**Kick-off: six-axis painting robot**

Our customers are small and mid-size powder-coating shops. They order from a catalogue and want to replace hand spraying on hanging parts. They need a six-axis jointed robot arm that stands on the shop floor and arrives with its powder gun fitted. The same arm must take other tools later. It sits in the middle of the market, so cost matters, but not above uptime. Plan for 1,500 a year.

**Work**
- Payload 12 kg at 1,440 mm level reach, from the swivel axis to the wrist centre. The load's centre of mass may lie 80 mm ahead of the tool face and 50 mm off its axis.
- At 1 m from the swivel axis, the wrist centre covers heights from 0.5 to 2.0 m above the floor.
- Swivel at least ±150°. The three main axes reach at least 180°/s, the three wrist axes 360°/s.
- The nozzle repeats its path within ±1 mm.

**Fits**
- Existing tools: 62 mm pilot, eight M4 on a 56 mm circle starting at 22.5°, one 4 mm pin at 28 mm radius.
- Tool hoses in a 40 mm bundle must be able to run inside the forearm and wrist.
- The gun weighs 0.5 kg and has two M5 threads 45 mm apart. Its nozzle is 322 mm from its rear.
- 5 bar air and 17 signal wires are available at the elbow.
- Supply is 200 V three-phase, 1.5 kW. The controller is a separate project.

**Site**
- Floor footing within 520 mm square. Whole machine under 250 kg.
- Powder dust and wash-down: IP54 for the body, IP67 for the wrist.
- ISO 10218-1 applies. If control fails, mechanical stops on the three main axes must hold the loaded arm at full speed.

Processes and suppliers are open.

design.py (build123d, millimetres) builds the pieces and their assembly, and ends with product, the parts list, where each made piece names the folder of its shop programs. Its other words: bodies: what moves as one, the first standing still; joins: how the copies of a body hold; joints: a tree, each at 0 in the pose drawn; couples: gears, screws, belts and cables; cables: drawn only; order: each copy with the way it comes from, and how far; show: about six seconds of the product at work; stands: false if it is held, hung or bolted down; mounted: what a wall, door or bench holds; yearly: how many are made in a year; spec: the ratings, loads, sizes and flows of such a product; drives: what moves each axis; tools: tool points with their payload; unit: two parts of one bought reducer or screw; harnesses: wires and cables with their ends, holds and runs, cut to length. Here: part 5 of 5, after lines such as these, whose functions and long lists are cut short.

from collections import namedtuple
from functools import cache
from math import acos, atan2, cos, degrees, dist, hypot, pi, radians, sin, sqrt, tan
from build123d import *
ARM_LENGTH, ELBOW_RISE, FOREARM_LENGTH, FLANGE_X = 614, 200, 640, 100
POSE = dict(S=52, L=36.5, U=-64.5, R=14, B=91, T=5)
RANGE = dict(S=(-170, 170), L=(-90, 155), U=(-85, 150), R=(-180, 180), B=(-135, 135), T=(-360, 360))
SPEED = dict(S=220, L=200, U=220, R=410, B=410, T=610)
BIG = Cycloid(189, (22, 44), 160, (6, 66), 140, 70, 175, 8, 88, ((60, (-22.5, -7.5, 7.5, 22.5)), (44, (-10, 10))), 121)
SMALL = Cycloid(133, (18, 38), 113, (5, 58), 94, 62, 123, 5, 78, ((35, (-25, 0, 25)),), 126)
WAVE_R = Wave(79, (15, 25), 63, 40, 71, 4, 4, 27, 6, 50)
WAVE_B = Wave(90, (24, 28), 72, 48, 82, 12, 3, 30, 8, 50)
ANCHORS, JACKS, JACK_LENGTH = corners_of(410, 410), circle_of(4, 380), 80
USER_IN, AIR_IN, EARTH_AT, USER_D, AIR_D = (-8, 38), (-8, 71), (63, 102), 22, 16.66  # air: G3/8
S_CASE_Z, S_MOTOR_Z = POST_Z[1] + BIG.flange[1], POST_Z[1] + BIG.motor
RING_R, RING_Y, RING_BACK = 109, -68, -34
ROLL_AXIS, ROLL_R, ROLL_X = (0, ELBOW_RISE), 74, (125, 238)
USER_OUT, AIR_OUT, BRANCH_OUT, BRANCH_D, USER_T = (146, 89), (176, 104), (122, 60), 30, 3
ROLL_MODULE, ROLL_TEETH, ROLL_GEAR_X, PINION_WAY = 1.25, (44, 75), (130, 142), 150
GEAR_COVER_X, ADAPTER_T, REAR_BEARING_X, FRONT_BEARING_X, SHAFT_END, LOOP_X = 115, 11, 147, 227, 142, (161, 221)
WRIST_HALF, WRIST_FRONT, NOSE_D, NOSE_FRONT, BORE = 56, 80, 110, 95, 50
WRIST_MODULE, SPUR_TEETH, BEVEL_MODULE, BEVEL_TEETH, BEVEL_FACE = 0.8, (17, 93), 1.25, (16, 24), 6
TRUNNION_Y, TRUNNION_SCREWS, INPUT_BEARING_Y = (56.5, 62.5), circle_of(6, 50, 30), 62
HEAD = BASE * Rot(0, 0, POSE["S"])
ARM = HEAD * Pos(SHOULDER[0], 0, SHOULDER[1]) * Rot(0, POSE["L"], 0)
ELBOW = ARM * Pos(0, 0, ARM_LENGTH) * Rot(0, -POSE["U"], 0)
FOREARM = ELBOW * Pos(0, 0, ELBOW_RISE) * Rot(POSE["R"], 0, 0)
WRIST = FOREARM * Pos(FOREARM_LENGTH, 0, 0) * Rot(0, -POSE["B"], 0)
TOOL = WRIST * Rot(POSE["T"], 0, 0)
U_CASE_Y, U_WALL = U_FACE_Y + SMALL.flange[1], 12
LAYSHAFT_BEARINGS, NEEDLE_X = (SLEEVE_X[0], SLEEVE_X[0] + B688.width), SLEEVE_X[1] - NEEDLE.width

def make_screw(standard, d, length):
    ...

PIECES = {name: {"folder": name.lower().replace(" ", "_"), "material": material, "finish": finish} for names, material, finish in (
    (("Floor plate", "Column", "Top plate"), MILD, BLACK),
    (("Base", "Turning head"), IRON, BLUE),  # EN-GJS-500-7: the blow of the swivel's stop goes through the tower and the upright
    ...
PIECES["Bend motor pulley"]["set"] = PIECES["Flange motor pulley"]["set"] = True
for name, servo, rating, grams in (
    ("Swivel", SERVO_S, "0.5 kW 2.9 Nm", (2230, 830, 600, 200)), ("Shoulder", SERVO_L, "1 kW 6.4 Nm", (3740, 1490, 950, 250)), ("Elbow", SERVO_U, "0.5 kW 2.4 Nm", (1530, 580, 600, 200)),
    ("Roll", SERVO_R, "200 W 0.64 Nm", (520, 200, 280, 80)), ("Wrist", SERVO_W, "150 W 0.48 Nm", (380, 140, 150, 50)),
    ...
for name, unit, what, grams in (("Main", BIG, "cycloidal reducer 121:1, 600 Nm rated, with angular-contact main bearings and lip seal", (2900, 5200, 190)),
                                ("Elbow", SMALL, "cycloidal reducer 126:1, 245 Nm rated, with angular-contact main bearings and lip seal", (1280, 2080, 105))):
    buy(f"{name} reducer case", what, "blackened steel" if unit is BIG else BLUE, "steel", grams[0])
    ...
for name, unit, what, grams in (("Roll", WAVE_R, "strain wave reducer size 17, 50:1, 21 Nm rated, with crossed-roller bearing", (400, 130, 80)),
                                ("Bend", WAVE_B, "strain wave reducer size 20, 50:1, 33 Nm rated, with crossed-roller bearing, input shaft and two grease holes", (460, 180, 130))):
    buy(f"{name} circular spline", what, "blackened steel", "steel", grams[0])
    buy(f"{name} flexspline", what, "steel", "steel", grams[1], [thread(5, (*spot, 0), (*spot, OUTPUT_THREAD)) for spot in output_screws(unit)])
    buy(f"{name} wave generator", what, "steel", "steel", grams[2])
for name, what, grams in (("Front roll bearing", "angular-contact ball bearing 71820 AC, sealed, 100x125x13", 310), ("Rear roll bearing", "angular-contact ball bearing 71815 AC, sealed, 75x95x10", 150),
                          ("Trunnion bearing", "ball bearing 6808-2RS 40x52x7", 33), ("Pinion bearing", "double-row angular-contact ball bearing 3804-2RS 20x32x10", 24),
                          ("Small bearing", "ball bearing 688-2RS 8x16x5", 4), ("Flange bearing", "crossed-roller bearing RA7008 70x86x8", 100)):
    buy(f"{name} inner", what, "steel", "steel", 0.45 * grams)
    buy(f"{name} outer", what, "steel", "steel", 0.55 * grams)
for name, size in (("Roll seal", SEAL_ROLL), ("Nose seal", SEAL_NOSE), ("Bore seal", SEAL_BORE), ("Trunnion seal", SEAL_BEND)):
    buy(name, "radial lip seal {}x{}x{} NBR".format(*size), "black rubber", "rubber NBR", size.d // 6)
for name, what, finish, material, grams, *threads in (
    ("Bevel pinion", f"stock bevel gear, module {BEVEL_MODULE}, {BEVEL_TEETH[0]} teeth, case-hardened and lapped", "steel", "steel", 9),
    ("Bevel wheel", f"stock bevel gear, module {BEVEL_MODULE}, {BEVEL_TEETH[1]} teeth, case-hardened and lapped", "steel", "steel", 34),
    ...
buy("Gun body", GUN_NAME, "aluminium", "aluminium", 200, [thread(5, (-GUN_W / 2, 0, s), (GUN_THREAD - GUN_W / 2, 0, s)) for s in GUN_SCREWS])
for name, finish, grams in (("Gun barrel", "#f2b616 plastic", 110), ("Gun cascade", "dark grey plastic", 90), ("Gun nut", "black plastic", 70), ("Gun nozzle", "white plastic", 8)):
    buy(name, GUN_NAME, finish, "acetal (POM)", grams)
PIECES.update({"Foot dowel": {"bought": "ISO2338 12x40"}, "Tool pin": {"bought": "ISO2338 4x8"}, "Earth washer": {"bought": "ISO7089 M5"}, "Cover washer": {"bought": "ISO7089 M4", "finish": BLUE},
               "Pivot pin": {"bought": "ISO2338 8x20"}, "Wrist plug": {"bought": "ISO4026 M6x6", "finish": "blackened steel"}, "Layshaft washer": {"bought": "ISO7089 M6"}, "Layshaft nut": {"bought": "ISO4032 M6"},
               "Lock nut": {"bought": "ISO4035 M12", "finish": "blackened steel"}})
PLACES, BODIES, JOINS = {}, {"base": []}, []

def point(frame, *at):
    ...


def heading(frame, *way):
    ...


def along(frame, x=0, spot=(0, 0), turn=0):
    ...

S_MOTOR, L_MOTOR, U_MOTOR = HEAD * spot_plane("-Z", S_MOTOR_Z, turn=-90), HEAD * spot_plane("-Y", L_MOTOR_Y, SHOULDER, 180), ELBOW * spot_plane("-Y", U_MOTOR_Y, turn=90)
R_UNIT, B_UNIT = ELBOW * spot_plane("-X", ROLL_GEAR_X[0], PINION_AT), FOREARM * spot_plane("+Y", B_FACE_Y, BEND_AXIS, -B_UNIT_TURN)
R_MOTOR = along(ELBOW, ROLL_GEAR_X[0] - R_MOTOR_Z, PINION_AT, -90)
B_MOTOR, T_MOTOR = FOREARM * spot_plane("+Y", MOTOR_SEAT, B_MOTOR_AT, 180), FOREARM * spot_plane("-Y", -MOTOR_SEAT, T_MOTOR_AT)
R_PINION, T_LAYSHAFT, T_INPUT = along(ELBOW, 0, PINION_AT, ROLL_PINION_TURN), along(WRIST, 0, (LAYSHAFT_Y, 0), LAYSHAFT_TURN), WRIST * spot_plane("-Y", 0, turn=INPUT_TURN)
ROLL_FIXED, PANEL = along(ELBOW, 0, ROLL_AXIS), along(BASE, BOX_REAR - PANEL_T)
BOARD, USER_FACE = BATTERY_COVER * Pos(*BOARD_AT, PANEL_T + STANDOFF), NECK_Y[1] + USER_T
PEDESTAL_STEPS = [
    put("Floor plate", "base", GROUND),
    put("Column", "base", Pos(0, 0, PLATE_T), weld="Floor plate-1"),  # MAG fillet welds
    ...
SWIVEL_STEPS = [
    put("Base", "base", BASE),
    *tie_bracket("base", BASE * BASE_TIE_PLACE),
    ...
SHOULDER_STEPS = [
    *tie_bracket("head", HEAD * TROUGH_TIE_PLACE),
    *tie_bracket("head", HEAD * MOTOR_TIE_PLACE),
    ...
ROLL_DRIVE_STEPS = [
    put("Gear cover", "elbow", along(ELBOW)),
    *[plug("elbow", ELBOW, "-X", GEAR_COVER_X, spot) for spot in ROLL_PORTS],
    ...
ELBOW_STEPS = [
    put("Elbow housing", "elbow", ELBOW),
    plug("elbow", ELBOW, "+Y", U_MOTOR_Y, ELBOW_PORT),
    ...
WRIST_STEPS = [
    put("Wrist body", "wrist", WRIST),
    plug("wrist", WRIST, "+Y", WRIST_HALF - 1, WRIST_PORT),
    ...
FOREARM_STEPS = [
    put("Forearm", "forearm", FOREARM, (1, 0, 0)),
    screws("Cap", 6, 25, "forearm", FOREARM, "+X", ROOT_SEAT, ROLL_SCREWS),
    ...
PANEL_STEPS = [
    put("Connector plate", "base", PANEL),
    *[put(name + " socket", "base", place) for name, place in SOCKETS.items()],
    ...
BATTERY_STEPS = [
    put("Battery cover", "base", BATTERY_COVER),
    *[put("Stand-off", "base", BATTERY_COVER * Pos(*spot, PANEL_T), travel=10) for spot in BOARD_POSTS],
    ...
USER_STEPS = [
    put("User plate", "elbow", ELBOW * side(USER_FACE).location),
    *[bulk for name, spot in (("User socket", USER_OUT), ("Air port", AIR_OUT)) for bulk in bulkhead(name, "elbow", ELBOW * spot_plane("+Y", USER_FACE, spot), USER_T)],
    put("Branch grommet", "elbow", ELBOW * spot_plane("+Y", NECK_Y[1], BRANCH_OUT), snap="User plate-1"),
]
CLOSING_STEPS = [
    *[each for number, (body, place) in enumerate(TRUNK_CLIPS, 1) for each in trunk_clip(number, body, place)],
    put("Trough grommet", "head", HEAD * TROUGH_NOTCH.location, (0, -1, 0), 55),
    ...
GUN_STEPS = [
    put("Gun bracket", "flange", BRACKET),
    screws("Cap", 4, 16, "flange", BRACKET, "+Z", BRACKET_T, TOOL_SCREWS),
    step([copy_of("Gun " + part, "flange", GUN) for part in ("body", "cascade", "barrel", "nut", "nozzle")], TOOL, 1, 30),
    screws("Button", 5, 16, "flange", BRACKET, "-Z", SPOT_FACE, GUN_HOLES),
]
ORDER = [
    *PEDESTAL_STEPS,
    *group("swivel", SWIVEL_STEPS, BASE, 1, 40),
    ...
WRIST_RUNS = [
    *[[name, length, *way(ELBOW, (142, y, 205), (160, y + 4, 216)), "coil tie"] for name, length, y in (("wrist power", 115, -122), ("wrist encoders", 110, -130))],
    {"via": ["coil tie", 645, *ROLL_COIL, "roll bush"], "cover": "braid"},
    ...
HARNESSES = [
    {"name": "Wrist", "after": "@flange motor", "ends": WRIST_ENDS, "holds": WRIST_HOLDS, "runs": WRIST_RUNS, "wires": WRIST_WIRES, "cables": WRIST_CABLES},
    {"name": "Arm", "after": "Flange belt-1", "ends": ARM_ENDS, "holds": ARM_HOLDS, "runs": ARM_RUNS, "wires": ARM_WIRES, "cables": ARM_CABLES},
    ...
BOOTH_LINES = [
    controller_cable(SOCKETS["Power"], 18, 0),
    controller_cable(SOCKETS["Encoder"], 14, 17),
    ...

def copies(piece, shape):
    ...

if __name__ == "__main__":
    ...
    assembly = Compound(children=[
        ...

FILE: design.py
        *copies("Cap screw M12x80", make_screw("ISO4762", 12, 80)),  # Cap screw M12x80
        *copies("Cap screw M4x8", make_screw("ISO4762", 4, 8)),  # Cap screw M4x8
        *copies("Earth screw M5x10", make_screw("ISO4762", 5, 10)),  # Earth screw M5x10
        *copies("Cover screw M5x10", make_screw("ISO7380", 5, 10)),  # Cover screw M5x10
        *copies("Painted screw M8x35", make_screw("ISO4762", 8, 35)),  # Painted screw M8x35
        *copies("Cap screw M8x35", make_screw("ISO4762", 8, 35)),  # Cap screw M8x35
        *copies("Cap screw M10x16", make_screw("ISO4762", 10, 16)),  # Cap screw M10x16
        *copies("Cap screw M6x40", make_screw("ISO4762", 6, 40)),  # Cap screw M6x40
        *copies("Cap screw M6x20", make_screw("ISO4762", 6, 20)),  # Cap screw M6x20
        *copies("Cap screw M8x25", make_screw("ISO4762", 8, 25)),  # Cap screw M8x25
        *copies("Painted screw M6x16", make_screw("ISO4762", 6, 16)),  # Painted screw M6x16
        *copies("Painted screw M6x10", make_screw("ISO4762", 6, 10)),  # Painted screw M6x10
        *copies("Painted screw M8x60", make_screw("ISO4762", 8, 60)),  # Painted screw M8x60
        *copies("Cap screw M5x12", make_screw("ISO4762", 5, 12)),  # Cap screw M5x12
        *copies("Cap screw M4x30", make_screw("ISO4762", 4, 30)),  # Cap screw M4x30
        *copies("Cap screw M4x16", make_screw("ISO4762", 4, 16)),  # Cap screw M4x16
        *copies("Cap screw M4x12", make_screw("ISO4762", 4, 12)),  # Cap screw M4x12
        *copies("Painted screw M5x20", make_screw("ISO4762", 5, 20)),  # Painted screw M5x20
        *copies("Painted screw M5x30", make_screw("ISO4762", 5, 30)),  # Painted screw M5x30
        *copies("Cap screw M3x16", make_screw("ISO4762", 3, 16)),  # Cap screw M3x16
        *copies("Set screw M4x12", make_screw("ISO4026", 4, 12)),  # Set screw M4x12
        *copies("Cap screw M6x25", make_screw("ISO4762", 6, 25)),  # Cap screw M6x25
        *copies("Cap screw M3x8", make_screw("ISO4762", 3, 8)),  # Cap screw M3x8
        *copies("Painted screw M5x12", make_screw("ISO4762", 5, 12)),  # Painted screw M5x12
        *copies("Cap screw M3x10", make_screw("ISO4762", 3, 10)),  # Cap screw M3x10
        *copies("Sunk screw M3x8", make_screw("ISO10642", 3, 8)),  # Sunk screw M3x8
        *copies("Sunk screw M3x10", make_screw("ISO10642", 3, 10)),  # Sunk screw M3x10
        *copies("Set screw M4x16", make_screw("ISO4026", 4, 16)),  # Set screw M4x16
        *copies("Set screw M3x12", make_screw("ISO4026", 3, 12)),  # Set screw M3x12
        *copies("Button screw M4x12", make_screw("ISO7380", 4, 12)),  # Button screw M4x12
        *copies("Set screw M3x6", make_screw("ISO4026", 3, 6)),  # Set screw M3x6
        *copies("Cap screw M5x8", make_screw("ISO4762", 5, 8)),  # Cap screw M5x8
        *copies("Button screw M3x6", make_screw("ISO7380", 3, 6)),  # Button screw M3x6
        *copies("Button screw M4x8", make_screw("ISO7380", 4, 8)),  # Button screw M4x8
        *copies("Cover screw M5x12", make_screw("ISO7380", 5, 12)),  # Cover screw M5x12
        *copies("Cover screw M4x10", make_screw("ISO7380", 4, 10)),  # Cover screw M4x10
        *copies("Painted screw M4x10", make_screw("ISO4762", 4, 10)),  # Painted screw M4x10
        *copies("Painted screw M8x10", make_screw("ISO4762", 8, 10)),  # Painted screw M8x10
        *copies("Painted screw M5x10", make_screw("ISO4762", 5, 10)),  # Painted screw M5x10
        *copies("Painted screw M4x35", make_screw("ISO4762", 4, 35)),  # Painted screw M4x35
        *copies("Button screw M5x16", make_screw("ISO7380", 5, 16)),  # Button screw M5x16
        *copies("Cap screw M16x35", make_screw("ISO4762", 16, 35)),  # Cap screw M16x35
        *copies("Painted screw M8x45", make_screw("ISO4762", 8, 45)),  # Painted screw M8x45
    ])


# ================================================================ Joints and drives
def hinge(name, on, moves, frame, axis=(0, 0, 1)):
    travel = {"range": [end - POSE[name] for end in RANGE[name]]} if name in RANGE else {}
    return {"name": name, "type": "hinge", "on": on, "moves": moves, "at": point(frame, 0, 0, 0), "axis": heading(frame, *axis), **travel}


def drive(joint, name, rated, peak, copy=1, **more):
    return {"joint": joint, "by": [f"{name} stator-{copy}", f"{name} rotor-{copy}"], "rated": rated, "peak": peak, "speed": SPEED[joint], "brake": True, **more}


product = {
    "name": "Six-axis hollow-wrist robot with powder gun, 12 kg, 1,440 mm",
    "yearly": 1500,
    "pieces": PIECES,
    "bodies": BODIES,
    "joins": JOINS,  # pressed rubber pieces are drawn at their fitted size
    "joints": [  # the ranges are the controller's, which also keeps the links and the gun clear of each other and of the pedestal; S, L and U meet their hard stops 2 degrees further on
        hinge("S", "base", "head", HEAD * Pos(0, 0, S_CASE_Z)),
        hinge("L", "head", "lower arm", ARM * Pos(0, RING_Y, 0), (0, 1, 0)),
        hinge("U", "lower arm", "elbow", ELBOW * Pos(0, U_CASE_Y, 0), (0, -1, 0)),
        hinge("R", "elbow", "forearm", along(FOREARM, FRONT_BEARING_X)),
        hinge("B", "forearm", "wrist", WRIST, (0, -1, 0)),
        hinge("T", "wrist", "flange", along(TOOL, WRIST_FRONT)),
        hinge("S rotor", "head", "S rotor", S_MOTOR),
        hinge("L rotor", "head", "L rotor", L_MOTOR),
        hinge("U rotor", "elbow", "U rotor", U_MOTOR),
        hinge("R pinion", "elbow", "R pinion", R_PINION * Pos(0, 0, ROLL_X[0])),
        hinge("R rotor", "elbow", "R rotor", R_MOTOR),
        hinge("B input", "forearm", "B input", B_UNIT * Pos(0, 0, WAVE_B.flange[0])),
        hinge("B rotor", "forearm", "B rotor", B_MOTOR),
        hinge("T layshaft", "wrist", "T layshaft", T_LAYSHAFT * Pos(0, 0, LAYSHAFT_BEARINGS[1])),
        hinge("T input", "wrist", "T input", T_INPUT * Pos(0, 0, INPUT_BEARING_Y)),
        hinge("T rotor", "forearm", "T rotor", T_MOTOR),
    ],
    "couples": [
        {"follows": "S rotor", "drive": "S", "ratio": BIG.ratio, "between": ["Main input gear-1", "Main reducer carrier-1"], "unit": True},
        {"follows": "L rotor", "drive": "L", "ratio": -BIG.ratio, "between": ["Main input gear-2", "Main reducer carrier-2"], "unit": True},
        {"follows": "U rotor", "drive": "U", "ratio": -SMALL.ratio, "between": ["Elbow input gear-1", "Elbow reducer carrier-1"], "unit": True},
        {"follows": "R pinion", "drive": "R", "ratio": -ROLL_TEETH[1] / ROLL_TEETH[0], "between": ["Roll pinion-1", "Roll gear-1"]},
        {"follows": "R rotor", "drive": "R pinion", "ratio": -WAVE_R.ratio, "between": ["Roll wave generator-1", "Roll flexspline-1"], "unit": True},
        {"follows": "B input", "drive": "B", "ratio": WAVE_B.ratio, "between": ["Bend wave generator-1", "Bend flexspline-1"], "unit": True},
        {"follows": "B rotor", "drive": "B input", "between": ["Bend motor pulley-1", "Bend pulley-1"], "belt": "Bend belt-1"},
        {"follows": "T layshaft", "drive": "T", "ratio": -SPUR_TEETH[1] / SPUR_TEETH[0], "between": ["Layshaft-1", "Flange gear-1"]},
        {"follows": "T input", "drive": "T layshaft", "ratio": -BEVEL_TEETH[1] / BEVEL_TEETH[0], "between": ["Bevel pinion-1", "Bevel wheel-1"]},
        {"follows": "T rotor", "drive": "T input", "between": ["Flange motor pulley-1", "Flange pulley-1"], "belt": "Flange belt-1"},  # this rotor also makes up for B
    ],
    # Motor torque x ratio x efficiency, or what the gearing bears where that is less; T's peak is set by its bevel pair. Ratios: 121, 121, 126, 85, 83, 40.
    "drives": [
        drive("S", "Swivel", 280, 840), drive("L", "Shoulder", 600, 1500), drive("U", "Elbow", 240, 610),
        drive("R", "Roll", 35, 73), drive("B", "Wrist", 27, 73), drive("T", "Wrist", 16, 24, copy=2, **{"with": "B"}),
    ],
    "tools": [{"on": "Tool flange-1", "at": point(TOOL, FLANGE_X, 0, 0), "payload_kg": 12}],
    "harnesses": HARNESSES,
    "cables": BOOTH_LINES,
    "order": ORDER,
    "show": [
        {"move": {"S": -35, "L": -8, "U": 22, "R": -14, "B": -38, "T": 0}, "seconds": 1.2},
        {"move": {"L": -24, "U": 52, "B": -84}, "seconds": 1},
        {"move": {"L": 14, "U": 28, "B": -22}, "seconds": 1},
        {"move": {"S": -85, "L": -20, "U": 45, "R": -50, "B": -75, "T": 180}, "seconds": 1.4},
        {"move": {"L": 8, "U": 40, "R": 20, "B": -50, "T": -180}, "seconds": 1.4},
        {"move": {name: 0 for name in POSE}, "seconds": 1.4},
    ],
    "stands": False,
    "mounted": ["Floor plate-1", *[f"Anchor-{k + 1}" for k in range(len(ANCHORS))]],
    "spec": {
        "grams": 131500 + 75000 + 1100,
        "volts": 200,
        "watts": 1500,
        "ip": 54,  # the body's rating; the wrist's is IP67
        "loads": [{"on": "Tool flange-1", "newtons": 118, "way": [0, 0, -1], "at": point(TOOL, FLANGE_X, 0, 0)}],
        "flows": [{"of": "air", "bar": 5, "in": point(PANEL, *AIR_IN, -12), "out": point(ELBOW, AIR_OUT[0], USER_FACE + 12, AIR_OUT[1]), "bore": 4}],
    },
}
